**Background**
Hotels want room orders, towels and parcels taken to guests at night without a member of staff. They need a hotel delivery robot that drives indoors by itself, rides the lifts and hands over goods from a closed compartment. We plan 1,000 a year. We assemble in-house. Regional suppliers cast, machine, print, mould, form, weld and coat, make springs and circuit boards, and sell catalogue drive parts.

**Goals**
- Carry 50 kg at 1.2 m/s, in at least 35 litres. A box 200 mm wide and 220 mm high must pass the door.
- Run 6 hours on a charge, at 24 V and 110 W on average.
- Pass and turn on the spot in a 650 mm passage.
- Climb 1 in 12 ramps (the accessibility limit) and cross 10 mm lift sills.
- Stop from full speed within 1.2 m, laden, on the level.
- Open the door within 3 s.
- Cost at most €3,200 to make, with tooling spread over three years.

**Constraints**
- Height at most 1,050 mm, mass 65 kg. Door opening between 450 and 900 mm above the floor.
- See people's shins and furniture legs over at least 230° round the front.
- A closing door pushes with at most 75 N. Shut, it holds against 80 N; without power, a person can force it with 170 N and break nothing.
- Hold on the ramp without power. Staff can free it and push it, laden, on the level with 40 N.
- Withstand 250 N against the low front and 250 N down on the top.
- Emergency stop to ISO 13850. Indoor use, 0 to 40 °C.
- Existing dock: two sprung contacts on the centre line, 99 and 129 mm above the floor, up to 10 mm off to either side, 6 A.
- Existing lift controllers: 433 MHz radio.

**Design reasoning**

**What ramp and stop ask of the wheels**

I size for 55 kg plus 50 kg, or 1,030 N. A 1 in 12 ramp takes 1,030 / 12 = 86 N, and rolling at 3 % takes 31 N more. On tyres of 140 mm that is 117 × 0.07 / 2 = 4.1 N m a wheel. A bought hub motor rated 5 N m and 150 W covers it, since 117 N at 1.2 m/s is 140 W for the pair. It needs no reducer or separate wheel bearings. Its spring-applied brake of 4 N m holds 2 × 4 / 0.07 = 114 N without power, against 86 N.

**Turning within 650 mm**

Driven wheels 150 mm behind the middle would swing the front, 252 mm ahead, round a circle of over 800 mm. So the wheels stand in the middle, 372 mm apart, with two castors in front and two behind. The rounded base then turns within about 580 mm.

**Keeping the tyres down on a sill**

With six rigidly mounted wheels, a castor on a 10 mm sill would lift the drive wheels. Each motor therefore slides on two upright posts with 12 mm of travel each way. Two springs of 1.7 N/mm, pressed 31 mm, push each carrier down. With the motors' own weight, the tyres carry 280 N together. The ramp then needs a grip of 117 / 280 = 0.42, which rubber finds on dry hotel floors.

Soft springs alone would let the body sink under the load. The castors take it instead, on springs of 24 N/mm with 168 N of preload. Empty, they rest on their stops. Laden, each carries (1,030 − 280) / 4 = 188 N and sinks by about 1 mm. Their rods take the bending when a castor meets a step, so they are of quenched and tempered 42CrMo4.

**Seeing legs under the body**

A scanner on top would look over low furniture, and one behind a front window would see too little to the sides. I leave a slot between base and body and put the lidar at its front, with the beam 210 mm above the floor. Six posts of 35 mm carry the body across the slot. The nearest pair leaves a clear view of about 260°.

**A door that stays inside the robot**

An outward door would swing some 260 mm toward the guest. A single curved leaf would need about twice the stroke, and so twice the speed past a guest's fingers. Two curved leaves, each turning 50° between liner and shell about one upright axis, need no room outside. The opening is 258 by 273 mm, from 545 to 818 mm above the floor. A second compartment of that height would break the 1,050 mm limit.

Each leaf hangs between a lower and an upper arm. The lower arms run on ball bearings on a 15 mm post. Two 35 mm rollers a leaf run in a 35.5 mm gap between two plates and take the tilt, so the bearings can be thin.

**Letting a hand win**

A worm gearmotor turns a 24-tooth pinion on a curved rack of 280 teeth to the full circle, 11.7 to 1. At 60 rpm that is 31° a second, so 50° in 2.5 s leaves time to speed up and slow down. Moving the leaf takes little torque; the people near it set the limits. The door board caps the torque at 10 N m, or about 66 N at the top of the opening, where the radius is 152 mm. The worm holds the leaf shut. A slip hub set to 1.7 N m lets go at 20 N m on the leaf: 92 N at the sill, 130 N at the top. If it slips a tenth early, the leaf still holds 83 N at the sill. Set to 1.9 N m, it would take 146 N at the top, which puts 146 × 0.82 = 120 N m on the robot instead of 107.

**A frame of flat plates**

A welded frame needs a fixture, and its seats must be machined after welding. The cost aim favours laser-cut plates with tapped holes, held apart by turned posts and sawn profile. The guide plate and the lower arm turn over to serve the other side.

The open leaves fill both flanks of the compartment, so the head can't stand on corner posts. Two 10 mm aluminium bows behind the liner carry it. The cap stands on four standoffs on the head plate, which are meant to take a person's 250 N.

**Covers for a thousand robots a year**

Formed sheet would need trimming and glued-on bosses on every cover. At this volume I mould 23 shapes, nearly all in ABS, with bosses, grilles and lips included. Of the 40 cover brackets, 36 are of three kinds needed 8,000 to 16,000 times a year, and these are stamped. The other two kinds, 2,000 a year each, are cut and bent.

The body's covers hang from the head. Over some 540 mm and 20 °C, ABS grows about 0.8 mm more than the frame. Lower down, pins in slots let the covers float by 1 mm.

**Power, stop and leads**

A lead-acid pack of 768 Wh would weigh about 22 kg and take the robot to some 70 kg. A lithium iron phosphate pack weighs 7.2 kg and lies low between the wheels. It lasts 768 / 110 = 7 hours. Nickel-plated brass strips 34 mm wide meet the dock, and a bought 433 MHz radio talks to the lifts.

The stop button has two channels. Either one stops the leaves and makes the wheel driver brake at 1 m/s². After 1.6 s, relays cut the wheels' power and the brakes fall in. A button on the back lifts the brakes while it is held; a reserve battery feeds it when the pack is flat. The leads rise at the rear through two grommets each in deck and floor, where they shade the lidar least. The motor leads have slack for the suspension.

**Assembly and service**

The base is built under its deck. The body's frame is built on a stand and then screwed on from below. Wheel covers and front skirt follow. The battery goes in from below on its tray, and the rear skirt closes the base. Four screws free that skirt and lay fuses and plugs open. Door frame, flanks, cap and rear panel go on last.

**Check against the brief**

- Payload 50 kg: the drive is sized for it; the frame is to be tested.
- Speed 1.2 m/s and ramp: met on dry floors, 4.1 of 5 N m.
- Compartment: met, about 39 litres; the box passes, as the rounded opening is still 223 mm wide over 220 mm of height.
- Door height: met, 545 to 818 mm.
- Passage and turning: met as drawn, 509 mm wide, about 580 mm circle; to be worked out again for the longer and wider base.
- Height and mass: met, 930 mm and 55 kg.
- Running time: met with a new, warm pack, 7 hours at 110 W. Cold or aged below 660 Wh, or 86 %, it misses the 6 hours; when to replace it, and whether 0 °C asks for a larger one, has to be worked out.
- View: met, about 260°.
- Sill of 10 mm: to be tested. Laden, I expect it to need a run-up of about 0.3 m/s.
- Stopping: about 0.9 m by calculation. A stop tips the laden robot with an estimated 43 N m, and 89 lifts the rear castors; to be tested. Downhill it takes longer.
- Holding on the ramp: met, 114 against 86 N.
- Pushing by hand: about 31 N laden; to be tested.
- Door: met for time and holding, 2.5 s and 92 N; yields by 130 N. Closing takes 66 N by the torque cap, but the motor's momentum can add to that until the hub slips: the peak must be measured, and speed or cap lowered if it passes 75 N. Forcing it without breakage: missed, as that can tip the empty robot. That nothing breaks in the door itself is to be tested.
- 250 N on front and top: to be tested.
- Dock: met for position, the strips lie at 99 and 129 mm and are flat for 13 mm to each side; their heating at 6 A is to be tested.
- Lift radio, ISO 13850 and 0 to 40 °C: to be tested. The standard's yellow background behind the red button isn't in the model yet and must be added.
- Cost: not costed; parts, assembly and tooling must be priced against €3,200 before release. Flat plates, turned-over parts, stamped brackets and moulded covers serve it.

Weak spots, all still open; the first two miss the need to stand safely:
- With the brakes on, a level push of about 540 × 0.132 / 0.9 = 79 N at the top tips the empty robot, because the castors stand close in. A guest who leans on it could bring 55 kg down on a child, so the castors must move out toward front and rear; how far, and how much of the 650 mm passage the longer base then needs to turn, has to be worked out.
- Forcing the door near its top can tip the empty robot sideways (130 × 0.82 = 107 N m against 540 × 0.186 = 100), so the other hand must steady it. Nobody can count on that hand: the drive wheels must stand further out to withstand those 107 N m, or 118 with a hub that slips a tenth late, as their soft springs let the robot lean before they hold it; how far has to be worked out.
- A leaf's free edge may give about 13 mm under 100 N inward. Its wall or rib must get thicker, unless the buyer, still to be asked, allows that.
- A large spill can leak past the two screw holes in the compartment's floor, which stand only 3.5 mm above it. They need seals, which the model doesn't have yet.

The model below still has castors and drive wheels too close in. I won't release it until both have moved.

design.py (build123d, millimetres) builds the pieces and their assembly, and ends with product, the parts list, where each made piece names the folder of its shop programs. Its other words: bodies: what moves as one, the first standing still; joins: how the copies of a body hold; joints: a tree, each at 0 in the pose drawn; stops: copies that meet at the end of a range; couples: gears, screws, belts and cables; rolls: how it runs on the floor; springs: their two ends; cables: drawn only; order: each copy with the way it comes from, and how far; show: about six seconds of the product at work; along: threaded on before the wire is fixed; carries: the load of its use; yearly: how many are made in a year; spec: the ratings, loads, sizes and flows of such a product; drives: what moves each axis; tools: tool points with their payload. Part 1 of 5:

FILE: design.py
"""Hotel delivery robot: a sprung two-wheel base, and a cargo body with two leaves that turn aside behind a ribbed frame."""

import math
from bisect import bisect
from functools import cache
from itertools import accumulate

from build123d import *


# ---- Skin. A place on it is (turn, z): turn is 0 at the front, 90 at the left side and 180 at the back.
WALL = 3  # of every moulded cover but the cap
SEAM_GAP = 0.6
BOND = 0.1  # bond line under trims
BODY_ROWS = [  # z, half width, front y, back y, fullness of the front
    (220, 247, -245, 265, 2.7),
    (370, 242, -252, 262, 2.7),
    (520, 234, -245, 249, 2.7),
    (670, 219, -218, 226, 2.6),
    (820, 198, -171, 199, 2.8),
]
BODY_WIDEST_Y = 45
BODY_BACK_FULLNESS, BASE_BACK_FULLNESS = 2.5, 2.85
BASE_ROWS = [(32, 234, -239, 259, 2.67), (200, 248, -249, 268, 2.67)]
BASE_SEAM_Y, BASE_DRAFT = 9, 0.013
SKIRT_FOOT_Z, SKIRT_FOOT_SLOPE = 40, 0.035  # over the wheels; it rises to the rear
RIM_Z, RIM_SLOPE, RIM_H, RIM_T = 200, 0.035, 13, 2.5  # top of the red rim, likewise
HEM_Z = 220
CAP_SEAM_Z, CAP_SEAM_SLOPE = 818, 0.21
REAR_PANEL_X, REAR_SEAM_GAP = 145, 1.4  # the gap over the rear panel leaves room for the draft of its upper edge
BEVEL_DROP = 4  # the white shells dip this far at their edges
BAND_DEPTH = BEVEL_DROP + WALL + 0.4  # behind the shells, on bonding tape
FRAME_DROP = 2.6  # and this far round the frame
STEM_DEPTH = 3
LIP_H, LIP_T, LIP_DEPTH = 3, 1.8, 3.9  # side shells and rear panel end in a lip that rises inside the cap, so deep under the skin
LEDGE_W, LEDGE_DEPTH, LEDGE_ZS = 6, FRAME_DROP + WALL + 0.3, (618, 780)  # the shells' front edges lie on a ledge along the stem and beside the doorway
LEDGE_RELIEF, STEM_RELIEF = 0.5, 8  # the ledge's edge falls back so far, and the stem's edge behind the ring by so many degrees: the mould's parting climbs both
LAP_W, LAP_T, LAP_GAP = 6, 2.4, 0.4  # the rear panel laps over the flanks' rear edges
LAP_CORNER, LAP_CORNER_LEAN = 1.5, 0.15  # a leaning face breaks each upper corner of the lap, and the mould's parting climbs it

HEM_TUCK, HEM_TUCK_H = 7, 30  # the body draws in by so much at its hem, over this height
LOWER_HEM_Z, HEM_SLOPE = 231, 0.06

# Edges of the shells, each as rows of z and turn
STEM_EDGE = [(180, 37.5), (468, 63), (500, 76), (524, 99), (550, 136), (575, 150), (612, 155.5), (640, 157)]  # z and x
FRAME_BEVEL_W = 11
SIDE_EDGE = [(205, 36), (222, 47.5), (238, 53), (264, 57), (350, 63.6), (480, 74.6), (550, 82.6), (608, 91.5), (655, 105.5), (682, 119), (712, 145), (760, 170), (900, 200)]
SIDE_CREASE = [(205, 34), (222, 44.5), (238, 49), (264, 51.8), (350, 57.7), (480, 68), (550, 75), (608, 83.5), (660, 96.5), (700, 114), (735, 145), (775, 167), (900, 195)]
LOWER_EDGE = [(212, 80), (227, 68.5), (241, 64.8), (262, 65), (360, 72.4), (440, 79.5), (505, 86.2), (560, 95.8), (615, 110.5), (647, 124), (668, 146), (690, 165)]
LOWER_CREASE = [(212, 85), (227, 75), (241, 71), (262, 70), (360, 76.8), (440, 83.8), (505, 91.5), (560, 103.5), (615, 120), (642, 136), (660, 152), (690, 171)]
BAND_LAP = 2.6  # degrees by which the black band runs on under each shell
LAMP_LINE = [(64, 298), (71.4, 393), (76.8, 449), (82.6, 505), (89.1, 552), (99.4, 600), (110.8, 639), (116.6, 657)]
LAMP_W, LAMP_PROUD = 14, 1.5
DIFFUSER_T, LED_W, LED_T = 2.5, 8, 1.8
TROUGH_W, TROUGH_DEPTH, TROUGH_WALL, TROUGH_HOLE = 10, 12.2, 2, 4  # behind the diffuser; its floor lies so deep under the skin
CHEEK_ASIDE, CHEEK_Z, CHEEK_SIZE, CHEEK_SLANT = -134, 309, (44, 52), 0.25  # perforated patch low on each side shell: middle, half width and height, lean
CHEEK_GRID, CHEEK_HOLE_DS = (4.5, 5.5), (3, 1.5)  # holes in its middle and at its edge
PANEL_OUTLINE = [(4.5, 41, 36, 9), (15, 137, 34, 9), (40, 166, 60, 9), (65.3, 179, 26, 9), (65.8, 120, 50, 9), (61, 52, 55, 9), (34, 44, 60, 9)]
PANEL_PROUD = 4
SIDE_PULL, BAND_PULL, LOWER_PULL, PANEL_PULL = 70, 96, 110, 30  # ways in which the moulds open, as turns

# ---- Cap
CAP_WALL = 3.5
SCREEN_HALF_W, SCREEN_FRONT_Y, SCREEN_BACK_Y, SCREEN_FULLNESS, SCREEN_TAPER = 133, -117, 53, 5, 0.03
SCREEN_Z, SCREEN_SLOPE = 902, 0.235
GLASS_T, GLASS_LAND = 1.5, 3
DISPLAY_W, DISPLAY_L, DISPLAY_T = 206, 118, 12
SHOULDER_ROWS = [(-150, 863), (30, 888), (180, 931)]  # y, z of the corner that the cap rounds off
HUMP_Y, HUMP_H, HUMP_SIZE = 132, 6.5, (44, 38)  # the low dome over the microphones
MICROPHONES, MICROPHONE_R, MICROPHONE_HOLE = 6, 18, 1.5
BROW_CRISP = 4  # how much tighter the shoulder is at the front
CAMERA_Y, CAMERA_Z, CAMERA_D = -156, 855, 15
BROW_FOOT_W, BROW_TOP_Z = 54, 868
GRILLE_Y, GRILLE_Z, GRILLE_SLANT, GRILLE_PITCH, GRILLE_HOLE = -20, 850, 11, 6, 2.2
GRILLE_ROWS = [13, 14, 15, 16, 15, 14, 13, 12]  # holes in each row, from the top
CAP_SCREWS = [(119, -72, 872), (119, 22, 892)]  # x, y and foot of the bosses under the glass

# ---- Doorway and leaves
FRAME_RING = (158, 527, 842, 3.7, 4.0)  # half width, bottom, top, fullness below and above
DOORWAY_RING = (129, 545, 818, 4.4, 3.9)
FRAME_RIBS, FRAME_RIB_H, FRAME_T, STEM_TIP = 4, 1.4, 3.5, (150, 587)  # the stem runs out on the ring at this x and z
DOOR_AXIS_Y = -4
LEAF_ROWS = [(525, 217), (620, 209), (745, 181), (816, 153), (842, 141)]  # z, radius
LEAF_GAP = 3
LEAF_SPAN, LEAF_SWING = 52, 50
JOG_X, JOG_Z = 15, (620, 635, 727, 745)
LEAF_WALL, LEAF_RIB_XS, LEAF_RIB_Z, LEAF_RIB_H, LEAF_RIB_T = 4, (23, -8), (552, 822), 12, 2.8  # a rib stiffens each meeting edge; its height counts from the middle of the wall

FLANGE_T, FLANGE_DEPTH, FLANGE_SPAN = 4, 20, 46  # the flange at a leaf's head runs along nearly its whole width
FLANGE_SCREW_R, FLANGE_SCREW_TURNS, FOOT_SCREW_TURNS = 131, (-20, -7, 7, 20), (-23, -7, 7, 23)  # screws in that flange and through the wall at its foot, from the leaf's middle
HATCH = (78, 114, 369, 9)  # seam of the reader's pad in the stem: width, height, middle z, corner radius

# ---- Base covers
SCOOP_ROWS = [(146, -249, 40), (216, -233, 58)]  # z, y and half width of the floor of the sensor scoop
SCOOP_FLARE = 2.6
EYE_Z, EYE_X, EYE_D, EYE_SMALL_D = 168, 28, 10, 4.5
STRIP_Z, STRIP_W, STRIP_H, STRIP_OUT, STRIP_CORNER = (99, 129), 34, 7, 7, 4
STRIP_SCREW_X, STRIP_THREAD_L = 10, 4.3
STUD_D, STUD_L, STUD_THREAD_L = 6, 5.5, 7.5  # each strip's own stud reaches through the skirt and carries the terminal
SONAR_Z, SONAR_ASIDE, SONAR_PITCH, SONAR_D, SONAR_RECESS = 116, 11, 27, 16, (49, 22, 1.2)
COVER_X, COVER_Z, COVER_TILT = 249.5, 102, 3.9  # middle of the wheel cover's face
COVER_R, COVER_SEAM_R, COVER_FLANK, COVER_FOOT_Z = 76, 66, 0.5, SKIRT_FOOT_Z + 1
NOTCH_R, NOTCH_DROP, NOTCH_CROWN = 77, 2, (68, 82)  # the skirts' notch behind it; its crown clears the cover's clip
COVER_FILLET, COVER_LAND = WALL / 2, 1.5  # inside, between face and flank; height of the flank's blunt ends
COVER_GRID, COVER_HOLES_R, COVER_HOLE_DS = (5.5, 5), 50, (4, 1.2)
GLOW_D, GLOW_T = 108, 2
KEEPER_Z, KEEPER_SIZE, KEEPER_SCREW_Y, KEEPER_PLAY = 58, (156, 10, 2), 42, 0.2  # the bar at each wheel cover's foot that reaches behind both skirts

# ---- Levels of the frame
BOTTOM_Z, BOTTOM_T = 46, 4
CASTOR_PLATE_Z, CASTOR_PLATE_T = 85, 4
DECK_Z, DECK_T = 156, 4
FLOOR_Z, FLOOR_T = 241, 4
DOOR_DECK_Z, DOOR_DECK_T = 420, 4
SHELF_Z, SHELF_T = 459.5, 3
HEAD_Z, HEAD_T = 848, 4
LOWER_ARM_Z, LOWER_ARM_T = (429.5, 447.5), 6  # left, right
RAIL_Z, RAIL_T = LOWER_ARM_Z[0] + LOWER_ARM_T, 12  # both leaves' rails lie between the levels of the arms
UPPER_ARM_Z, UPPER_ARM_T = (827, 833), 4

# ---- Liner: z, half width, depth of the back half and of the front half
TUB_ROWS = [(SHELF_Z + SHELF_T, 188, 186, 188), (465, 193, 191, 193), (470, 197, 195, 198), (480, 199, 197, 201), (545, 205, 200, 209)]
HOOD_ROWS = [TUB_ROWS[-1], (620, 192, 193, 192), (690, 180, 185, 180), (750, 162, 177, 162), (800, 147, 166, 147), (816, 142, 156, 142), (823, 134, 146, 134), (825, 124, 137, 124)]
DIMPLE_D, DIMPLE_H = 10.5, 3  # blind recesses under the tub, which stand over the heads of the shelf's screws
TUB_PAD_D, TUB_HOLE = 11, 6.2  # two screws hold the tub to the shelf, under the rear keyways, on pads that stand above what is spilt; their holes allow for its shrinkage
TUB_GATE, TUB_GATE_ROOM = (30, 0), 10  # the stub of the tub's sprue stands in a hole of the shelf
BRUSH_H, BRUSH_SPAN = 12, 84  # the brush strip along the sill
LINER_WALL, LINER_FULLNESS = 2.5, 3
HOOD_OPENING = (268, 821, 55)  # width, top, corner radius
KEYWAY_D = 9  # holes in the roof, through which a key frees the cap with its screen

# ---- Rear panel
VENT_Z, VENT_SLOT, VENT_PITCH, VENT_COUNT = 330, (64, 4), 9, 8
STOP_Z, STOP_HOLE = 836, 22.3
RELEASE_Z, RELEASE_HOLE = 770, 12.2  # under the thumb of whoever pushes the robot
SERVICE_Z, SERVICE_X, SWITCH_HOLE, SOCKET_HOLE, SEAT_T = 290, 75, 20.1, 16.2, 2

# ---- Fixing of the covers
BOSS_D, BOSS_PILOT, BOSS_HOLE = 7, 2.7, 3.8
WELL_D, WELL_FLOOR = 7.6, 3
# The body's covers hang from the head plate. Lower down, pins and slotted holes hold them and let them grow or shrink by FLOAT.
FLOAT, PIN_WAY = 1, 8  # PIN_WAY: width of the mouth that leads a pin into its slot
LOCK_TURN, LOCK_L = LOWER_PULL - 90, 10  # a flank goes in sideways, and then so far to the rear, which locks its pins
BRACKET_T, BRACKET_W, BRACKET_FOOT, BRACKET_HOLE_X, BRACKET_TIP, BRACKET_CORNER = 3, 20, 27, 19, 7, 3
SHORT_RISE, TALL_RISE, THREAD_COLLAR_H = 14, 45, 1
SEATS = {  # where brackets stand: z of the plate's face, 1 on it or -1 under it, rise of the bracket
    "bottom": (BOTTOM_Z + BOTTOM_T, 1, TALL_RISE), "tray": (BOTTOM_Z + BOTTOM_T, 1, SHORT_RISE), "under deck": (DECK_Z, -1, SHORT_RISE), "deck": (DECK_Z + DECK_T, 1, SHORT_RISE),
    "floor": (FLOOR_Z + FLOOR_T, 1, SHORT_RISE), "door deck": (DOOR_DECK_Z, -1, SHORT_RISE), "head": (HEAD_Z, -1, TALL_RISE),
    "floor pin": (FLOOR_Z + FLOOR_T + FLOAT, 1, SHORT_RISE), "door deck pin": (DOOR_DECK_Z - FLOAT, -1, SHORT_RISE)}
BRACKET_ON = {"bottom": "Tall bracket", "under deck": "Short bracket", "floor pin": "Floor bracket", "door deck pin": "Floor bracket", "head": "Tall bracket"}
DRIVER_WAY = 12  # holes in the body floor, through which a straight driver reaches the spine bars' screws
BOSSES = {  # of the left half: seat, distance aside of the mould's axis, length of the boss
    "side": [("floor pin", -105, 12), ("door deck pin", -170, 17), ("door deck pin", -60, 12), ("head", 112, 17), ("head", 165, 23)],
    "lower": [("floor pin", -60, 14), ("door deck pin", 0, 12), ("door deck pin", 105, 17)],
    "lower lock": [("floor", 152, 21)],
    "stem": [("floor pin", 20, 12), ("door deck pin", 38, 12)],
    "front skirt": [("bottom", 45, 12), ("under deck", 186, 18)],
    "rear skirt": [("tray", -45, 12), ("under deck", -125, 12)],
    "rear panel": [("floor", -70, 12), ("door deck", -60, 12), ("head", -60, 16)]}
FRAME_BOSS = (137, -111, 21)  # x, y and hole depth of the two bosses behind the frame's upper corners

# ---- Chassis. Lists of places give the left half.
CLEAR = {3: 3.4, 4: 4.5, 5: 5.5, 6: 6.6}  # clearance holes, ISO 273 medium
PITCH = {3: 0.5, 4: 0.7, 5: 0.8, 6: 1, 8: 1.25}
SHOULDERED = {3: (4, 7, 1.8, 3.5), 4: (5.5, 8.5, 2.4, 5)}  # shoulder screws: diameter of shoulder and head, height of the head, length of the thread
SHOULDER_PLAY, LONG_SHOULDER = 0.3, 6
SPIGOT_D, SPIGOT_L, SPIGOT_PLAY, SPIGOT_WASHER = 9, 3.5, 0.03, (5.3, 15, 1.2)  # a post that guides stands on a spigot in a reamed hole, under a washer ISO 7093
DOWEL_D, DOWEL_L = 6, 12  # ISO 2338 m6, in reamed holes
DOWEL_SLOT, DOWEL_PILOT = (7, 6.05), 5.5  # racks, rails and motor plates take their second dowel in a slot, milled from a hole of this size
BOTTOM_INSET, DECK_INSET, PLATE_INSET = 14, 7, 15  # of the plates' edges under the skin
COLUMN_D, COLUMNS = 16, [(66, 208), (172, 105)]
SLOT_POST_D, SLOT_POSTS = 35, [(88, -87), (88, 78), (188, 140)]
CASTOR_AT, CASTOR_ROOM_D = (108, 152), 120
CASTOR_PLATE_OUTLINE = [(182, 97), (182, 114), (124, 175), (76, 218)]
BAY_HOLES, BAY_Y = (140, 85), 148.5  # of the unit that stands on each castor plate
UPRIGHT_W, UPRIGHT_SLOT, UPRIGHTS = 20, (6, 1.8, 11, 6), [(110, -120), (120, 140)]  # slot: mouth, lip, width, depth
SPINE_X, SPINE_T = 90, 10
SPINE_FRONT = [(150, 446), (196, 456), (196, 550), (176, 720), (158, 815), (145, 829), (100, 829)]  # y and z of its edge, from the toe up behind the liner and over its roof
SPINE_BACK = [(172, HEAD_Z), (200, 720), (229, 550), (229, DOOR_DECK_Z + DOOR_DECK_T)]
SPINE_FOOT_YS, SPINE_HEAD_YS = (165, 190, 215), (112, 136, 160)  # screw, dowel and screw
SPINE_HOLES = [(212, 470), (203, 620), (178, 770)]  # they hold it down on the mill
SHELF_R, SHELF_POSTS = 190, [(0, -165), (166, 48), (66, 152)]
MAT_R, MAT_T = 185, DIMPLE_H
HEAD_OUTLINE = [(102, -84), (102, -121), (146, -104), (172, -50), (181, 45), (166, 118), (128, 160), (90, 173), (46, 186), (24, 187), (24, 158)]  # its bay lays the leaves' screws open, and its ears back the stop button's panel
TRUNK_X, TRUNK_Y, GROMMET_HOLE, GROMMET_BORE = 25, 200, 30, 24
UPPER_TRUNK_Y, HEAD_TRUNK = 222, (40, 134)
SADDLE_AT, SADDLE_WINDOW, SADDLE_WALL, SADDLE_W, SADDLE_HOLE = (121, 78), (20, 42), 1.6, 5, 4.8
TRAY_HALF_W, TRAY_CORNER, GUIDE_PLATE_X, GUIDE_PLATE_HALF_L = 110, 2, 112, 122
BATTERY_SIZE, STRAP_W, STRAP_T, STRAP_FOOT, STRAP_HOLES = (216, 186, 100), 80, 2, 22, (50, 216)
FOAM_T, FOAM_SQUEEZE = 3, 1
RESERVE_Y, RESERVE_SIZE, RESERVE_HOLES = 168, (72, 72, 20), (40, 82)  # the battery that frees the brakes when the pack is flat
PLUG_POCKET_X, PLUG_POCKET = -78, (44, 36, 30)  # in the pack's upper rear edge, so that its plugs pass the castor plate
FAN_Y, FAN_BRACKET_W, FAN_BRACKET_T, FAN_BRACKET_FOOT, FAN_BORE, FAN_HOLES = 238, 88, 2, 20, 76.4, 71.5

# ---- Drive wheels and suspension
WHEEL_X, WHEEL_D, WHEEL_W, RIM_D = 186, 140, 44, 116
BRAKE_D, BRAKE_W = 76, 10  # the brake lies under a dome of the outer side cover
AXLE_D, AXLE_FLATS, AXLE_END_X = 16, 14, 136
CARRIER_X, CARRIER_SIZE, CAP_SIZE, CLAMP_GAP, CLAMP_SCREW_Y = 147, (26, 124, 30), (26, 48, 18), 0.5, 16
GUIDE_Y, GUIDE_D, TRAVEL, BUFFER_D, BUFFER_H = 48, 12, 12, 20, 4
GUIDE_PLAY, BUFFER_BORE = 0.08, 11.5  # the rubber ring is stretched over its post
# The drive wheels press on the floor with 280 N, on soft springs that follow a sill. The castors carry the rest and keep the body level: empty, they stand on their stops,
# and the full payload sinks them by 1. The rear ones lift at 40 N m empty and at 89 N m laden; a stop on the level asks 15 and 43, and none asks more than 57.
SPRING_WIRE, SPRING_D, SPRING_COILS, SPRING_FREE = 2, 26, 7, 85  # 1.7 N/mm, 52 N each as fitted
CASTOR_SPRING_WIRE, CASTOR_SPRING_D, CASTOR_SPRING_COILS, CASTOR_SPRING_FREE = 3, 20, 7, 69  # 24 N/mm, 168 N each as fitted
ROD_FLATS, ROD_FLATS_L = 10, 8  # over the deck, for the spanner that holds a rod while its castor is changed
CASTOR_TRAVEL, CASTOR_COLLAR_T = 8, 3

# ---- Drive of the leaves
MODULE, PINION_TEETH, RACK_TEETH, BACKLASH = 1, 24, 280, 0.15
RACK_TURN, RACK_SPAN, RACK_INNER_R, RACK_SCREWS, RACK_T = 94, 47, 118, (127, 22), 6  # span in teeth; screws: radius and spacing
PINION_TURN = RACK_TURN + 20 * 360 / RACK_TEETH
PINION_W, PINION_BORE = 14, 12
CLUTCH_Z, CLUTCH_D, CLUTCH_COLLAR_L, CLUTCH_NUT_L = 427, 20, 7.5, 7  # the slip hub that carries each pinion; it passes the rack's teeth
ARM_HUB_D, UPPER_HUB_D = 44, 24
LOWER_RIM, UPPER_RIM, RIM_SPAN = (192, 212), (118, 138.5), 48  # radii of the arms' rims, which carry a leaf's rail and its flange
RAIL_RS, RAIL_SPAN, RAIL_HOLE_R, RAIL_SCREW_TURN, RAIL_DOWEL_TURN = (LOWER_RIM[0], LEAF_ROWS[0][1] - LEAF_WALL), 50, 202, 15, 11
ROLLER_D, ROLLER_W, ROLLER_TURN, ROLLER_SEAT_R = 35, 11, 20, 191.5  # a roller at each end of a rail runs between door deck and shelf, and keeps the leaf upright
ROLLER_COLLAR, ROLLER_STUD_L, RAIL_THREAD_LS = (10, 2), 12, {4: 7, 6: 14}
RACK_DOWEL_TURN = 11
PIVOT_D, PIVOT_COLLAR_D, BEARING_OD, BEARING_W, TOP_PIN_D = 15, 18, 24, 5, 8  # ball bearing 6802
BEARING_SEAT, BEARING_SHOULDER, TOP_BUSH_OD, TOP_COLLAR = 23.98, 22, 10, (14, 5)
RETAINER_R, RETAINER = 15.5, (3.2, 9, 0.8)  # two washers, ISO 7093, lap over each outer ring
MOTOR_PLATE_SIZE, MOTOR_PLATE_T, MOTOR_PLATE_HOLES, MOTOR_WINDOW = (54, 84), 3, (42, 72), (40, 58)  # a motor drops out of its window with slip hub and pinion
GEARBOX_SHAFT_D, GEARBOX_BOSS_D, GEARBOX_HOLES, GEARBOX_MIDDLE = 8, 13, (48, 30), 11  # the holes' middle lies so far from the shaft
SENSOR_R, SENSOR_GAP, SENSOR_L, SENSOR_PITCH = 165, 1.2, 40, 1
SENSOR_ASIDE = 4.6  # degrees off the spoke's middle, so that its edge trips the switch one degree before the end
STOP_FINGER_R, STOP_FINGER_W, STOP_OVERRUN = 152, 12, 0.5  # a finger on each spoke passes inside the switches, and meets the front shelf post so many degrees past shut

# ---- Electrics
LIDAR_Y, LIDAR_BASE, LIDAR_HEAD, LIDAR_HOLES_R = -185, (56, 32), (36, 30), 20
DEPTH_CAMERA_Y, DEPTH_CAMERA_SIZE, DEPTH_CAMERA_HOLE_X = -226, (80, 22, 16), 22.5
DRIVER_SIZE = (150, 97, 31)
COMPUTER_Y, COMPUTER_SIZE, COMPUTER_HOLES = -40, (130, 180, 52), (144, 150)
RADIO_X, RADIO_SIZE, RADIO_HOLES = -155, (50, 80, 22), (30, 92)
BOARD_T, BOARD_RISE, BOARD_CORNER = 1.6, 6, 3
POWER_BOARD_SIZE, MAIN_FUSE_AT = (184, 95), (-57, 12)
DOOR_BOARD_X, DOOR_BOARD_SIZE, DOOR_BOARD_HOLES = 155, (76, 110), (68, 102)
INTERFACE_Y, INTERFACE_SIZE, INTERFACE_HOLES = 50, (120, 80, 18), (132, 60)
SPEAKER_AT, SPEAKER_SIZE, SPEAKER_HOLE_Y = (155, -14), (20, 60, 22), 22
MICROPHONE_RISE = 65
POWER_PLUGS = {  # where the leads plug into each board
    "battery": (-57, 33), "wheels": (57, 33), "switch": (-84, 28), "dock": (-84, -8), "socket": (-84, -27), "doors": (84, 24), "computer": (84, -8), "head": (84, -30),
    "stop": (-52, -42), "driver": (-34, -42), "pack": (-17, -42), "link": (-3, -42), "release": (24, -42), "reserve": (34, -42)}
DOOR_PLUGS = {
    "supply": (-13, 46), "link": (14, 46), "left motor": (30, 26), "right motor": (-30, 26), "left open": (31, 2), "right open": (-31, 2), "left shut": (31, -14), "right shut": (-31, -14),
    "left strip": (31, -30), "right strip": (-31, -30), "left lamp": (10, -48), "right lamp": (-10, -48)}

# ======================================================================== Skin
def way(turn):
    """The level direction that points out of the robot at that turn."""
    return Vector(math.sin(math.radians(turn)), -math.cos(math.radians(turn)), 0)


def between_rows(rows, at):
    """The sizes at that place, on the one smooth curve through all rows."""
    shares = [math.prod((at - other[0]) / (row[0] - other[0]) for other in rows if other is not row) for row in rows]
    return [sum(share * row[i] for share, row in zip(shares, rows)) for i in range(1, len(rows[0]))]


def oval(turn, fullness):
    """Across and forward on a unit oval: fullness 2 is a circle, 6 nearly a square."""
    across, forward = math.sin(math.radians(turn)), math.cos(math.radians(turn))
    size = (abs(across) ** fullness + abs(forward) ** fullness) ** (1 / fullness)
    return across / size, forward / size


def along_rows(rows, at):
    """The size at that place, on straight lines through the rows with their corners rounded."""
    slopes = [(b[1] - a[1]) / (b[0] - a[0]) for a, b in zip(rows, rows[1:])]
    size = rows[0][1] + slopes[0] * (at - rows[0][0])
    for k in range(1, len(rows) - 1):
        half, past = min(rows[k][0] - rows[k - 1][0], rows[k + 1][0] - rows[k][0]) / 2, at - rows[k][0]
        size += (slopes[k] - slopes[k - 1]) * (max(past, 0) if abs(past) > half else (past + half) ** 2 / (4 * half))
    return size


def skin_of(rows, widest_y, back_fullness, tuck=0.0, draft=0.0):
    sizes = cache(lambda z: between_rows(rows, z))

    def place(turn, z):
        half, front, back, fullness = sizes(z)
        ahead = math.cos(math.radians(turn)) > 0
        across, forward = oval(turn, fullness if ahead else back_fullness)
        over_hem = (z - LOWER_HEM_Z + HEM_SLOPE * forward * half) / HEM_TUCK_H
        drawn_in = 1 - tuck / half * max(1 - over_hem, 0) ** 2 * (1 - max(forward, 0) ** 12)
        return Vector(half * across * drawn_in * (1 - draft * forward), widest_y - forward * (widest_y - front if ahead else back - widest_y) * drawn_in, z)
    return place


BODY = skin_of(BODY_ROWS, BODY_WIDEST_Y, BODY_BACK_FULLNESS, HEM_TUCK)
BASE, REAR_BASE, WHOLE_BASE = [skin_of(BASE_ROWS, BASE_SEAM_Y, BASE_BACK_FULLNESS, draft=draft) for draft in (BASE_DRAFT, -BASE_DRAFT, 0)]


def normal(skin, turn, z, step=0.5):
    return (skin(turn + 0.1, z) - skin(turn - 0.1, z)).cross(skin(turn, z + step) - skin(turn, z - step)).normalized()


def under(skin, turn, z, depth):
    """The point at the same height that lies so deep under the skin."""
    out = normal(skin, turn, z)
    level = Vector(out.X, out.Y, 0)
    return skin(turn, z) - level * (depth / level.length ** 2)


def loop(points):
    return Wire([Edge.make_spline(points, periodic=True, parameters=list(range(len(points) + 1)))])


def sectors(points, parts):
    """A smooth closed ring through evenly spaced points, as several curves: a loft through such rings has small faces."""
    count = len(points)
    rates = [(points[(k + 1) % count] * 8 - points[k - 1] * 8 - points[(k + 2) % count] + points[k - 2]) / 12 for k in range(count)]
    cuts = [count * k // parts for k in range(parts + 1)]
    return Wire([Edge.make_spline([points[k % count] for k in range(a, b + 1)], [rates[a], rates[b % count]], parameters=list(range(b - a + 1)), scale=False)
                 for a, b in zip(cuts, cuts[1:])])


def arc_on(skin, z, first, last, depth, count=16):
    return Edge.make_spline([under(skin, first + (last - first) * k / count, z, depth) for k in range(count + 1)], parameters=list(range(count + 1)))


def joined(*runs):
    """A closed section from curves and points, with straight lines between them."""
    ends = [(run @ 0, run @ 1) if isinstance(run, Edge) else (run, run) for run in runs]
    edges = []
    for k, run in enumerate(runs):
        edges += [run] * isinstance(run, Edge) + [Edge.make_line(ends[k][1], ends[(k + 1) % len(runs)][0])]
    return Wire(edges)


def levels(low, high, step):
    count = round((high - low) / step)
    return [low + (high - low) * k / count for k in range(count + 1)]


def skin_wall(skin, heights, edges, outer, inner, count=16):
    """A wall between two depths under the skin; edges gives its first and last turn at each height."""
    return Solid.make_loft([joined(arc_on(skin, z, *edges(z), outer, count), arc_on(skin, z, *edges(z)[::-1], inner, count)) for z in heights])


@cache
def base_solid(skin, depth, start):
    """All that lies deeper than depth under a skin of the base; its sections begin at the turn start."""
    return Solid.make_loft([loop([under(skin, start + turn, z, depth) for turn in range(0, 360, 6)]) for z in (0, 240)])


def beyond(origin, out):
    """All that lies on the side out of a plane."""
    return Solid.make_box(3000, 3000, 1500, Plane(origin, z_dir=out)).moved(Location(-(Plane(origin, z_dir=out).x_dir + Plane(origin, z_dir=out).y_dir) * 1500))


def above(z, slope=0.0):
    return beyond((0, 0, z), (0, -slope, 1))


def below(z, slope=0.0):
    return beyond((0, 0, z), (0, slope, -1))


def rounded_path(corners, arc=4.0):
    """Points (turn, z, bevel) along a closed outline with rounded corners, closer together where it bends. arc: mm a degree of turn."""
    flat = [Vector(turn * arc, z, bevel) for turn, z, _, bevel in corners]
    fine = []
    for k, corner in enumerate(flat):
        ends = [corner + (other - corner) * min(corners[k][2] / (other - corner).length, 0.499) for other in (flat[k - 1], flat[(k + 1) % len(flat)])]
        fine += [ends[0] * (1 - t / 16) ** 2 + corner * (2 * t / 16 * (1 - t / 16)) + ends[1] * (t / 16) ** 2 for t in range(17)]
    fine.append(fine[0])
    steps = [b - a for a, b in zip(fine, fine[1:])]
    bends = [math.radians(a.get_angle(b)) for a, b in zip(steps, steps[1:] + steps[:1])]
    run = [0, *accumulate(step.length + 45 * bend for step, bend in zip(steps, bends))]
    count = round(run[-1] / 20)
    spots = [(bisect(run, at := run[-1] * k / count) - 1, at) for k in range(count)]
    points = [fine[i] + steps[i] * ((at - run[i]) / (run[i + 1] - run[i])) for i, at in spots]
    return [(p.X / arc, p.Y, p.Z) for p in points]


def ruled(rings, closed=False, parts=4):
    """A solid of ruled faces through closed rings of points: with flat ends, or closed on itself like a tyre."""
    count = len(rings[0])
    steps = [sum((ring[(k + 1) % count] - ring[k]).length for ring in rings) / len(rings) for k in range(count)]
    cuts = [count * k // parts for k in range(parts + 1)]

    def curves(ring):
        def heading(k):
            before, after = steps[k - 1], steps[k]
            return ((ring[k] - ring[k - 1]) * (after / before) + (ring[(k + 1) % count] - ring[k]) * (before / after)) / (before + after)
        return [Edge.make_spline([ring[k % count] for k in range(a, b + 1)], [heading(a), heading(b % count)], parameters=[0, *accumulate(steps[a:b])], scale=False)
                for a, b in zip(cuts, cuts[1:])]
    edges = [curves(ring) for ring in rings]
    faces = [Face.make_surface_from_curves(a, b) for one, other in zip(edges, edges[1:] + edges[:closed]) for a, b in zip(one, other)]
    return Solid(Shell(faces + ([] if closed else [Face(Wire(edges[0])), Face(Wire(edges[-1]))])))


def tunnel(rings, along):
    """A ruled solid through rings, which runs on along that direction beyond the first and against it beyond the last."""
    far, near = max(p.dot(along) for p in rings[0]) + 25, min(p.dot(along) for p in rings[-1]) - 25
    return ruled([[p + along * (far - p.dot(along)) for p in rings[0]], *rings, [p + along * (near - p.dot(along)) for p in rings[-1]]])


def ring_on(skin, path, inset, depth, share=0.0):
    """A clockwise path on the skin, moved inward by inset and by a share of its bevel's width, and sunk by depth."""
    points = [skin(turn, z) for turn, z, _ in path]
    ring = []
    for k, (turn, z, bevel) in enumerate(path):
        out = normal(skin, turn, z)
        inward = (points[(k + 1) % len(path)] - points[k - 1]).cross(out).normalized()
        ring.append(points[k] + inward * (inset + share * bevel) - out * depth)
    return ring


def turn_at(skin, z, pull, aside, depth=0.0):
    """The turn at which a line along pull, aside of the robot's upright axis, meets the skin at that height and depth."""
    across, low, high = way(pull + 90), pull - 89, pull + 89
    for _ in range(24):
        turn = (low + high) / 2
        low, high = (turn, high) if (under(skin, turn, z, depth) if depth else skin(turn, z)).dot(across) < aside else (low, turn)
    return turn


def on_skin(skin, z, pull, aside, depth):
    return under(skin, turn_at(skin, z, pull, aside, depth), z, depth)


def peg(at, along, d, length, draft=1.0):
    """A round stud or core pin with draft, d across at its start."""
    return Solid.make_cone(d / 2, d / 2 + length * math.tan(math.radians(draft)), length, Plane(at, z_dir=along))


def lofted_peg(at, along, d, length, draft=1.0):
    """The same, lofted: for pins and studs that meet a sculpted wall."""
    plane = Plane(at, z_dir=along)
    return Solid.make_loft([Wire.make_circle(d / 2 + rise * math.tan(math.radians(draft)), plane.offset(rise)) for rise in (0, length / 2, length)])


def shoulder_hole(size):
    return SHOULDERED[size][0] + SHOULDER_PLAY


def tapered(sections):
    """A ruled solid through flat sections, each (plane, width, height, corner radius)."""
    with BuildPart() as solid:
        for plane, width, height, radius in sections:
            with BuildSketch(plane):
                SlotOverall(width, height) if 2 * radius >= height else RectangleRounded(width, height, radius)
        loft(ruled=True)
    return solid.part


def facing(at, out):
    """The plane at a point that looks along out, with its x level."""
    return Plane(at, x_dir=Vector(0, 0, 1).cross(Vector(out)), z_dir=out)


def mirrored(piece):
    with BuildPart() as other:
        add(piece.mirror(Plane.YZ))
    return other.part


def flip(point):
    return Vector(-point.X, point.Y, point.Z)


COVERS = {  # skin, way of the mould, depth of the inner face, whether the cover spans both halves
    "side": (BODY, SIDE_PULL, WALL, False), "lower": (BODY, LOWER_PULL, WALL, False), "lower lock": (BODY, LOWER_PULL, WALL, False),
    "stem": (BODY, 0, STEM_DEPTH + WALL, True), "front skirt": (BASE, 0, WALL, True), "rear skirt": (REAR_BASE, 180, WALL, True), "rear panel": (BODY, 180, WALL, True)}


@cache
def boss_tips(cover, both=None):
    """Seat, tip and outward direction of each boss of a cover."""
    skin, pull, depth, spans = COVERS[cover]
    tips = [(seat, on_skin(skin, SEATS[seat][0] + SEATS[seat][1] * SEATS[seat][2], pull, aside, depth) - way(pull) * length, way(pull)) for seat, aside, length in BOSSES[cover]]
    return tips + [(seat, flip(tip), flip(out)) for seat, tip, out in tips if both or spans]


def studs(cover, d=BOSS_D):
    """The bosses of a cover; each ends in the middle of the wall."""
    skin, pull, depth, _ = COVERS[cover]
    bosses = []
    for _, tip, out in boss_tips(cover):
        turn = turn_at(skin, tip.Z, pull, tip.dot(way(pull + 90)), depth - WALL / 2)
        bosses.append(lofted_peg(tip, out, d, 45) - beyond(under(skin, turn, tip.Z, depth - WALL / 2), normal(skin, turn, tip.Z)))
    return bosses


def pilots(cover):
    """The core pins of a cover's bosses; they reach down to the wall."""
    return [peg(tip - out, out, BOSS_PILOT + 0.1, length + 1, -0.6) for (_, tip, out), (_, _, length) in zip(boss_tips(cover), BOSSES[cover] * 2)]


# ======================================================================== Covers of the body
def frame_half_width(z):
    """x of the edge between the black frame or stem and the white shell."""
    half, bottom, top, lower_n, upper_n = FRAME_RING
    if z < STEM_EDGE[-2][0]:
        return along_rows(STEM_EDGE, z)
    up = (min(z, CAP_SEAM_Z - 22) - (top + bottom) / 2) / ((top - bottom) / 2)
    fullness = upper_n if up > 0 else lower_n
    return half * (1 - abs(up) ** fullness) ** (1 / fullness) - 0.3 * max(z - CAP_SEAM_Z + 22, 0)


def shell_section(z, first, last, first_drop=BEVEL_DROP, first_relief=0.04):
    """A level section of a white shell. first and last are the turns of edge and crease; under each bevel lies a flat land."""
    near, far = [[under(BODY, edge + (crease - edge) * share, z, drop + depth) for share, depth in ((0, 0), (relief, WALL), (max(0.35, relief + 0.15), WALL))]
                 for (edge, crease), drop, relief in ((first, first_drop, first_relief), (last, BEVEL_DROP, 0.04))]
    return joined(arc_on(BODY, z, first[1], last[1], 0), *far, arc_on(BODY, z, last[1], first[1], WALL), *near[::-1])


def rear_opening():
    return beyond((REAR_PANEL_X, 0, 0), (-1, 0, 0)) & beyond((0, 100, 0), (0, 1, 0))


def by_cap_seam(turn, rise, depth):
    """The point so far over the cap's seam, and so deep under the skin."""
    at = Vector()
    for _ in range(7):
        at = under(BODY, turn, CAP_SEAM_Z + CAP_SEAM_SLOPE * at.Y + rise, depth)
    return at


def cap_lip(first, last, pull):
    """The lip behind a cover's upper edge, between two turns. Its ends slope, and lean toward the core."""
    profile = [(-7, WALL / 2), (-1.2, WALL / 2), (-0.1, LIP_DEPTH), (LIP_H, LIP_DEPTH + 0.2), (LIP_H - 0.2, LIP_DEPTH + LIP_T), (-2.5, LIP_DEPTH + LIP_T)]
    sections = []
    for turn in levels(first - 8, last + 8, 4):
        corners = [by_cap_seam(turn, *corner) for corner in profile]
        along = Vector(0, 0, 1).cross(corners[-1] - corners[1]).normalized()
        sections.append(Wire.make_polygon([at - along * (at - corners[1]).dot(along) for at in corners]))
    ends = [beyond(by_cap_seam(turn, 0, LIP_DEPTH), way(pull + 90) * side + Vector(0, 0, 1) - way(pull) * 0.2) for turn, side in ((first, -1), (last, 1))]
    return Solid.make_loft(sections) - ends


def well(tip, out):
    """The boss round a sunk screw, the well for its head, and its hole."""
    return peg(tip, out, WELL_D + 4, 30), peg(tip + out * WELL_FLOOR, out, WELL_D, 30), peg(tip - out, out, shoulder_hole(3), WELL_FLOOR + 2)


def wells(cover, d=WELL_D):
    """The wells and holes of a cover that is screwed on from outside. On the body's lower plates, the holes are upright slots."""
    tools, hole = [], shoulder_hole(3)
    for seat, tip, out in boss_tips(cover):
        ends = [(Plane(tip + out * rise, x_dir=(0, 0, 1), z_dir=out), hole + 2 * FLOAT + grow, hole + grow, hole) for rise, grow in ((-1, 0), (WELL_FLOOR + 1, 0.2))]
        tools += [lofted_peg(tip + out * WELL_FLOOR, out, d, 36), tapered(ends) if seat in ("floor", "door deck") else peg(tip - out, out, hole, WELL_FLOOR + 2)]
    return tools


BODY_WELL_D = WELL_D + 2 * FLOAT


def cheek_holes():
    """Core pins of the perforated patch, through which the fan draws its air; they grow finer toward its edge."""
    (half_w, half_h), (big, small), pins = CHEEK_SIZE, CHEEK_HOLE_DS, []
    for i, j in [(i, j) for i in range(-14, 15) for j in range(-10, 11) if (i + j) % 2 == 0]:
        aside, up = i * CHEEK_GRID[0], j * CHEEK_GRID[1]
        share = (abs((aside - CHEEK_SLANT * up) / half_w) ** 3 + abs(up / half_h) ** 3) ** (1 / 3)
        if share <= 1:
            at = on_skin(BODY, CHEEK_Z + up, SIDE_PULL, CHEEK_ASIDE + aside, WALL)
            pins.append(peg(at - way(SIDE_PULL) * 3, way(SIDE_PULL), round(big + (small - big) * share ** 3, 1), 11))
    return pins


@cache
def make_left_side_shell():
    sections = []
    for z in [*levels(HEM_Z - 9, 640, 9), *levels(647, 800, 4.5), *levels(806, 875, 8)]:
        x, slant = frame_half_width(z) + SEAM_GAP, (frame_half_width(z + 6) - frame_half_width(z - 6)) / 12
        edge = turn_at(BODY, z, 0, x, FRAME_DROP)
        crease = edge + FRAME_BEVEL_W * math.hypot(1, slant) / (BODY(edge + 1, z) - BODY(edge, z)).length
        relief = along_rows([(400, 0.16), (520, 0.16), (680, 0.34), (800, 0.34)], z)  # the edge clears the frame's rim
        sections.append(shell_section(z, (edge, crease), (along_rows(SIDE_EDGE, z), along_rows(SIDE_CREASE, z)), FRAME_DROP, relief))
    with BuildPart() as shell:
        add(Solid.make_loft(sections))
        add([above(CAP_SEAM_Z - SEAM_GAP, CAP_SEAM_SLOPE), below(HEM_Z), rear_opening()], mode=Mode.SUBTRACT)
        add([*studs("side"), cap_lip(50, 130, SIDE_PULL)])
        add(pilots("side") + cheek_holes(), mode=Mode.SUBTRACT)
    return shell.part


def make_right_side_shell():
    return mirrored(make_left_side_shell())


@cache
def make_left_lower_shell():
    with BuildPart() as shell:
        add(Solid.make_loft([shell_section(z, (along_rows(LOWER_EDGE, z), along_rows(LOWER_CREASE, z)), (185, 182)) for z in levels(HEM_Z - 2, 678, 7)]))
        add([below(LOWER_HEM_Z, HEM_SLOPE), rear_opening()], mode=Mode.SUBTRACT)
        add(studs("lower") + studs("lower lock", BODY_WELL_D + 4))
        add(pilots("lower") + wells("lower lock", BODY_WELL_D), mode=Mode.SUBTRACT)
    return shell.part


def make_right_lower_shell():
    return mirrored(make_left_lower_shell())


def lamp_bar(width):
    """The lamp's round-ended outline along the mould's way; it narrows inward, for draft."""
    outlines = []
    for out, half in ((245, width / 2 + 0.3), (175, width / 2 - 0.5)):
        line = [p + way(BAND_PULL) * (out - p.dot(way(BAND_PULL))) for p in (under(BODY, turn, z, BAND_DEPTH) for turn, z in LAMP_LINE)]
        spine = Edge.make_spline(line)
        stations = [(spine @ (k / 12), spine % (k / 12)) for k in range(13)]
        sides = [Edge.make_spline([at + along.cross(way(BAND_PULL)) * (side * half) for at, along in stations[::side]]) for side in (1, -1)]
        tips = (stations[-1][0] + stations[-1][1] * half, stations[0][0] - stations[0][1] * half)
        outlines.append(Wire([sides[0], Edge.make_three_point_arc(sides[0] @ 1, tips[0], sides[1] @ 0), sides[1], Edge.make_three_point_arc(sides[1] @ 1, tips[1], sides[0] @ 0)]))
    return Solid.make_loft(outlines, ruled=True)


def along_lamp(outer, inner):
    return skin_wall(BODY, levels(280, 680, 50), lambda z: (45 + (z - 280) / 12, 85 + (z - 280) / 9), outer, inner, 8)


LENS_DEPTH = BAND_DEPTH - LAMP_PROUD
LAMP_LEAD = under(BODY, *LAMP_LINE[0], TROUGH_DEPTH)


@cache
def make_left_light_band():
    """The diffuser lies on a ledge all round a trough, and the LED strip on its floor."""
    sections = []
    for z in levels(HEM_Z - 7, 735, 9):
        lap = BAND_LAP * (along_rows(SIDE_EDGE, z) - along_rows(SIDE_CREASE, z)) / 6
        first, last = along_rows(SIDE_EDGE, z) - lap, along_rows(LOWER_EDGE, max(z, LOWER_HEM_Z - 4)) + lap
        sections.append(joined(arc_on(BODY, z, first, last, BAND_DEPTH, 8), arc_on(BODY, z, last - 0.18 * lap, first + 0.18 * lap, BAND_DEPTH + WALL, 8)))
    with BuildPart() as band:
        add(Solid.make_loft(sections))
        add([below(HEM_Z + 1), rear_opening()], mode=Mode.SUBTRACT)
        add(along_lamp(BAND_DEPTH + WALL / 2, TROUGH_DEPTH + TROUGH_WALL) & lamp_bar(LAMP_W + TROUGH_WALL))
        add(along_lamp(0, LENS_DEPTH + DIFFUSER_T + BOND) & lamp_bar(LAMP_W + 2 * BOND), mode=Mode.SUBTRACT)
        add(along_lamp(0, TROUGH_DEPTH) & lamp_bar(TROUGH_W), mode=Mode.SUBTRACT)
        add(lofted_peg(LAMP_LEAD - way(BAND_PULL) * 5, way(BAND_PULL), TROUGH_HOLE, 7), mode=Mode.SUBTRACT)
    return band.part


def make_right_light_band():
    return mirrored(make_left_light_band())


@cache
def make_left_diffuser():
    with BuildPart() as diffuser:
        add(along_lamp(LENS_DEPTH, LENS_DEPTH + DIFFUSER_T))
        add(lamp_bar(LAMP_W), mode=Mode.INTERSECT)
    return diffuser.part


def make_right_diffuser():
    return mirrored(make_left_diffuser())


@cache
def make_left_led_strip():
    """Its back sticks to the floor of the trough, and its unbroken line of light faces the diffuser"""
    with BuildPart() as strip:
        add(along_lamp(TROUGH_DEPTH - BOND - LED_T, TROUGH_DEPTH - BOND))
        add(lamp_bar(LED_W), mode=Mode.INTERSECT)
    return strip.part


def make_right_led_strip():
    return mirrored(make_left_led_strip())


def leaf_radius(z):
    return between_rows(LEAF_ROWS, z)[0]

@cache
def doorway_ends():
    """Pairs of points round the frame: on its outer edge, and on its lip, just off the leaves."""
    pairs = []
    for angle in range(0, 360, 5):
        ends = []
        for half, bottom, top, lower_n, upper_n in (FRAME_RING, DOORWAY_RING):
            across, up = oval(angle, upper_n if math.cos(math.radians(angle)) > 0 else lower_n)
            ends.append((half * across, (top + bottom) / 2 + up * (top - bottom) / 2))
        (x, z), (lip_x, lip_z) = ends
        lip_y = DOOR_AXIS_Y - math.sqrt((leaf_radius(lip_z) + LEAF_GAP) ** 2 - lip_x ** 2) - FRAME_T
        pairs.append((on_skin(BODY, z, 0, x, STEM_DEPTH - 0.6), Vector(lip_x, lip_y, lip_z)))
    return pairs


def doorway_ring(share, sunk=0.0, grow=0.0):
    """A ring on the frame's funnel, from share 0 at its outer edge to 1 at its lip; sunk toward the rear, and grown outward."""
    return [edge + (lip - edge) * share + Vector(0, sunk, 0) + Vector(edge.X - lip.X, 0, edge.Z - lip.Z).normalized() * grow for edge, lip in doorway_ends()]


FRAME_TIPS = [("head", Vector(side * FRAME_BOSS[0], FRAME_BOSS[1], HEAD_Z - TALL_RISE), way(0)) for side in (1, -1)]


def stem_section(z):
    """A level section of the stem, with the ledge along each edge."""
    half, back = frame_half_width(z), LEDGE_DEPTH + LIP_T
    profile = [(0.1, LEDGE_DEPTH), (LEDGE_W, LEDGE_DEPTH), (LEDGE_W - LEDGE_RELIEF, back), (-2, back)]
    edges = [[on_skin(BODY, z, 0, side * (half + aside), depth) for aside, depth in profile[::side]] for side in (1, -1)]
    outer, inner = turn_at(BODY, z, 0, half, STEM_DEPTH), turn_at(BODY, z, 0, half - LEDGE_W, STEM_DEPTH + WALL)
    return joined(arc_on(BODY, z, -outer, outer, STEM_DEPTH, 12), *edges[0], arc_on(BODY, z, inner, -inner, STEM_DEPTH + WALL, 12), *edges[1])


def doorway_ledge():
    """The ledge on the left of the doorway; it grows out of the funnel's rim."""
    sections, back = [], LEDGE_DEPTH + LIP_T
    for z in levels(LEDGE_ZS[0] - 6, LEDGE_ZS[1] + 6, 12):
        half = frame_half_width(z)
        root = [on_skin(BODY, z, 0, half, STEM_DEPTH - 0.6) + Vector(offset) for offset in ((-3, 2.6), (-0.8, 1.1), (0.25, 1.9))]
        sections.append(Wire.make_polygon(root + [on_skin(BODY, z, 0, half + aside, depth) for aside, depth in ((0.35, LEDGE_DEPTH), (LEDGE_W, LEDGE_DEPTH), (LEDGE_W - 0.1, back), (-1, back))]))
    return Solid.make_loft(sections) - [beyond(on_skin(BODY, z, 0, frame_half_width(z), LEDGE_DEPTH), (0.8, 0.2, up)) for z, up in zip(LEDGE_ZS, (-1, 1))]


def make_door_frame():
    """The ribbed funnel round the doorway, and the stem that runs down from it to the lidar."""
    ribs = [doorway_ring(0)]
    for k in range(FRAME_RIBS):
        ribs += [doorway_ring((k + 0.7) / FRAME_RIBS, -0.4), doorway_ring((k + 0.85) / FRAME_RIBS, FRAME_RIB_H)][:1 + (k < FRAME_RIBS - 1)]
    funnel = ruled([*ribs, doorway_ring(1), doorway_ring(1, FRAME_T, 0.1), doorway_ring(0.85, FRAME_T + 1), doorway_ring(0.2, FRAME_T + 1.5), doorway_ring(0, 2.6, 0.08)], closed=True)
    mid_wall = tunnel([doorway_ring(0, -20, -1.5), doorway_ring(0, 3, -1.5), doorway_ring(0.9, 3)], way(0))
    stem, ledge = Solid.make_loft([stem_section(z) for z in levels(HEM_Z - 10, STEM_TIP[1] + 10, 9)]), doorway_ledge()
    behind_ring = tunnel([doorway_ring(0, -10, -0.42), doorway_ring(0, 2, -0.3), doorway_ring(0, 12, 10 * math.tan(math.radians(STEM_RELIEF)) - 0.3)], way(0))
    pad = facing(under(BODY, 0, HATCH[2], STEM_DEPTH), way(0))
    seam = tapered([(pad.offset(y), HATCH[0] + grow, HATCH[1] + grow, HATCH[3] + grow / 2) for y, grow in ((-8, 0.8), (4, 1.4))])
    seam -= tapered([(pad.offset(y), HATCH[0] - grow, HATCH[1] - grow, HATCH[3] - grow / 2) for y, grow in ((-9, 0.8), (5, 1.4))])
    with BuildPart() as frame:
        add(stem)
        add([behind_ring, below(HEM_Z - 1)], mode=Mode.SUBTRACT)
        add([beyond((side * STEM_TIP[0], 0, STEM_TIP[1]), (side * 0.82, 0, 0.57)) for side in (1, -1)], mode=Mode.SUBTRACT)
        add(seam & skin_wall(BODY, levels(290, 450, 40), lambda z: (-14, 14), 0, STEM_DEPTH + 0.5, 6), mode=Mode.SUBTRACT)
        add([funnel, *studs("stem"), *[peg(tip, out, BOSS_D, 30) - mid_wall for _, tip, out in FRAME_TIPS]])
        add([ledge, ledge.mirror(Plane.YZ)])
        add(pilots("stem") + [peg(tip - out, out, BOSS_PILOT + 0.1, FRAME_BOSS[2], -0.6) for _, tip, out in FRAME_TIPS], mode=Mode.SUBTRACT)
    return frame.part


SERVICE_SEATS = [  # flat seats of power switch, charging socket, stop button and brake release, and their holes
    (Vector(x, min(on_skin(BODY, z + up, 180, abs(x) + aside, 0).Y for up, aside in ((16, 0), (0, 16))) - 0.6, z), hole)
    for x, z, hole in ((SERVICE_X, SERVICE_Z, SWITCH_HOLE), (-SERVICE_X, SERVICE_Z, SOCKET_HOLE), (0, STOP_Z, STOP_HOLE), (0, RELEASE_Z, RELEASE_HOLE))]


def rear_panel_section(z):
    """A level section of the rear panel, with the lap along each edge."""
    half, top = REAR_PANEL_X - SEAM_GAP, -LAP_GAP - LAP_T
    profile = [(-2, top), (LAP_W + 3, top), (LAP_W + 3, -LAP_GAP), (0, -LAP_GAP)]
    edges = [[on_skin(BODY, z, 180, side * (half + aside), depth) for aside, depth in profile[::side]] for side in (1, -1)]
    outer, inner = turn_at(BODY, z, 180, half - 9), turn_at(BODY, z, 180, half - LAP_W, WALL)
    return joined(arc_on(BODY, z, 360 - outer, outer, 0), *edges[0], arc_on(BODY, z, inner, 360 - inner, WALL), *edges[1])


def over_rear_panel():
    """All that lies over the rear panel's upper edge, which follows the cap's seam and has draft."""
    edge = [by_cap_seam(turn, -REAR_SEAM_GAP, 0) for turn in levels(122, 238, 4)]
    sections = []
    for y in (100, 240):
        points = [Vector(at.X, y, at.Z - (y - at.Y) * math.tan(math.radians(1))) for at in edge]
        sections.append(joined(Edge.make_spline(points, parameters=list(range(len(points)))), *[Vector(at.X, y, 950) for at in (points[-1], points[0])]))
    return Solid.make_loft(sections, ruled=True)


def make_rear_panel():
    """Service panel with vents, power switch, charging socket, stop button and brake release"""
    out = way(180)
    vents = [Vector(0, 250, VENT_Z + (k - (VENT_COUNT - 1) / 2) * VENT_PITCH) for k in range(VENT_COUNT)]
    cups = []
    for at, _ in SERVICE_SEATS:
        turn = turn_at(BODY, at.Z, 180, -at.X, 1.8)
        cups.append(lofted_peg(at - out * SEAT_T, out, 35, 16, 10) - beyond(under(BODY, turn, at.Z, 1.8), normal(BODY, turn, at.Z)))
    with BuildPart() as panel:
        add(Solid.make_loft([rear_panel_section(z) for z in [*levels(LOWER_HEM_Z, 284, 7), *levels(296, 880, 20)]]))
        add([beyond((side * (REAR_PANEL_X + LAP_W), 240, 0), (side, -0.012, 0)) for side in (1, -1)], mode=Mode.SUBTRACT)
        add([over_rear_panel(), below(LOWER_HEM_Z, HEM_SLOPE)], mode=Mode.SUBTRACT)
        for slant in (Vector(side, LAP_CORNER_LEAN, 1) for side in (1, -1)):
            corner = panel.vertices().sort_by(Axis((0, 0, 0), slant))[-1]
            add(beyond(Vector(corner) - Vector(0, 0, LAP_CORNER), slant), mode=Mode.SUBTRACT)
        add([*studs("rear panel", BODY_WELL_D + 4), *cups, cap_lip(141, 219, 180)])
        add([*wells("rear panel", BODY_WELL_D), *[lofted_peg(at, out, 30.5, 20, 10) for at, _ in SERVICE_SEATS]], mode=Mode.SUBTRACT)
        add([peg(at - out * 5, out, hole, 6) for at, hole in SERVICE_SEATS], mode=Mode.SUBTRACT)
        add([tapered([(facing(at, out).offset(y), VENT_SLOT[0] + grow, VENT_SLOT[1] + grow, 9) for y, grow in ((0, -0.4), (24, 0.4))]) for at in vents], mode=Mode.SUBTRACT)
    return panel.part


# ---- Cap
SCREEN_PLANE = Plane((0, (SCREEN_FRONT_Y + SCREEN_BACK_Y) / 2, SCREEN_Z + SCREEN_SLOPE * (SCREEN_FRONT_Y + SCREEN_BACK_Y) / 2), x_dir=(1, 0, 0), z_dir=(0, -SCREEN_SLOPE, 1))


def screen_edge(turn, grow):
    across, forward = oval(turn, SCREEN_FULLNESS)
    half_length = (SCREEN_BACK_Y - SCREEN_FRONT_Y) / 2 * math.hypot(1, SCREEN_SLOPE)
    return SCREEN_PLANE.from_local_coords(((SCREEN_HALF_W + grow) * across * (1 - SCREEN_TAPER * forward), -(half_length + grow) * forward, 0))


def screen_slab(*levels):
    """The glass's outline, lofted through levels (height over the screen's plane, growth)."""
    return Solid.make_loft([loop([screen_edge(turn, grow) + SCREEN_PLANE.z_dir * height for turn in range(180, 540, 5)]) for height, grow in levels], ruled=True)


def skin_at(turn, height_of_y):
    z = CAP_SEAM_Z
    for _ in range(8):
        z = height_of_y(BODY(turn, z).Y)
    return BODY(turn, z)


@cache
def cap_guides(turn):
    seam = skin_at(turn, lambda y: CAP_SEAM_Z + CAP_SEAM_SLOPE * y)
    shoulder = skin_at(turn, lambda y: between_rows(SHOULDER_ROWS, y)[0])
    edge = screen_edge(turn, GLASS_LAND)
    crown = edge + (shoulder - edge) * 0.6
    crown = Vector(crown.X, crown.Y, 0.2 * crown.Z + 0.8 * (SCREEN_Z + SCREEN_SLOPE * crown.Y))
    return seam, BODY(turn, (seam.Z + shoulder.Z) / 2), shoulder, crown, edge


def CAP(turn, share):
    """The cap's skin: a curve from the seam (share 0) over the shoulder to the land round the glass (share 1), and the hump over the microphones."""
    crisp = 1 + BROW_CRISP * ((1 + math.cos(math.radians(turn))) / 2) ** 3
    pulls = [math.comb(4, k) * share ** k * (1 - share) ** (4 - k) * weight for k, weight in enumerate((1, math.sqrt(crisp), crisp, math.sqrt(crisp), 1))]
    point = sum((guide * pull for guide, pull in zip(cap_guides(turn), pulls)), Vector()) / sum(pulls)
    return point + Vector(0, 0, HUMP_H * math.exp(-((point.X / HUMP_SIZE[0]) ** 2 + ((point.Y - HUMP_Y) / HUMP_SIZE[1]) ** 2) ** 1.5))


def cap_wall():
    """The hollow cap, open at the seam: two lofts, a lid on each, and the rim between them."""
    faces, rims = [], []
    for depth in (0, CAP_WALL):
        rings = [[CAP(turn, k / 10) - normal(CAP, turn, k / 10, 0.01) * depth for turn in range(36, 396, 6)] for k in range(11)]
        for ring, plane in ((rings[0], Plane((0, 0, CAP_SEAM_Z), z_dir=(0, -CAP_SEAM_SLOPE, 1))), (rings[-1], SCREEN_PLANE.offset(-depth))):
            ring[:] = [p - plane.z_dir * (p - plane.origin).dot(plane.z_dir) for p in ring]
        rim, *rest = Solid.make_loft([sectors(ring, 6) for ring in rings]).faces().sort_by(lambda face: face.center(CenterOf.BOUNDING_BOX).Z - CAP_SEAM_SLOPE * face.center(CenterOf.BOUNDING_BOX).Y)
        faces, rims = faces + rest, rims + [rim.outer_wire()]
    return Solid(Shell([*faces, Face(rims[0], rims[1:])]))


def brow(inset=0.0):
    """The small hood over the camera, which rises out of the cap's front slope; with an inset, the hollow behind it."""
    with BuildPart() as hood:
        with BuildSketch(Plane.XZ.offset(128)) as section:
            with Locations((0, CAMERA_Z - 6 - 2 * inset)):
                Trapezoid(BROW_FOOT_W + 0.75 * inset, BROW_TOP_Z - CAMERA_Z + 6 + inset, 50, align=(Align.CENTER, Align.MIN))
            fillet(section.vertices().group_by(Axis.Y)[-1], 9 - inset)
        extrude(amount=34)
        if inset:
            add(beyond((0, CAMERA_Y, CAMERA_Z - 8), (0, -1, 0.18)), mode=Mode.SUBTRACT)
        else:
            with BuildSketch(Plane.YZ):
                Polygon((-157, 840), (-155, 849), (-149, 858.5), (-138, 865), (-120, 871), (-120, 840), align=None)
            extrude(amount=40, both=True, mode=Mode.SUBTRACT)
    return hood.part


def brow_ring(share):
    """A ring on the bevel round the frame: share 0 is its edge and 1 its crease."""
    ring = []
    for edge, outer in zip(doorway_ring(0), doorway_ring(0, 0, 1)):
        out = normal(BODY, turn_at(BODY, edge.Z, 0, edge.X, STEM_DEPTH), edge.Z)
        aside = (outer - edge + way(0) * -((outer - edge).dot(out) / way(0).dot(out))).normalized()
        ring.append(edge + aside * (share * (FRAME_BEVEL_W + 3 * abs(aside.Z)) + SEAM_GAP) + out * ((share - 1) * FRAME_DROP + STEM_DEPTH - 0.6))
    return ring


def grille_holes(side):
    """Core pins of one speaker grille."""
    along, up = Vector(0, 1, 0).rotate(Axis.X, GRILLE_SLANT), Vector(0, 0, 1).rotate(Axis.X, GRILLE_SLANT)
    middle = Vector(side * 165, GRILLE_Y, GRILLE_Z)
    return [peg(middle + along * ((k - (count - 1) / 2) * GRILLE_PITCH) + up * (((len(GRILLE_ROWS) - 1) / 2 - row) * GRILLE_PITCH * 0.87), (side, 0, 0), GRILLE_HOLE - 0.4, 40, 0.6)
            for row, count in enumerate(GRILLE_ROWS) for k in range(count)]


def camera_hole():
    return lofted_peg((0, CAMERA_Y + 6, CAMERA_Z), way(0), CAMERA_D + 0.05, 19, 0.6)


def cap_screws():
    return [Vector(side * x, y, z) for x, y, z in CAP_SCREWS for side in (1, -1)]
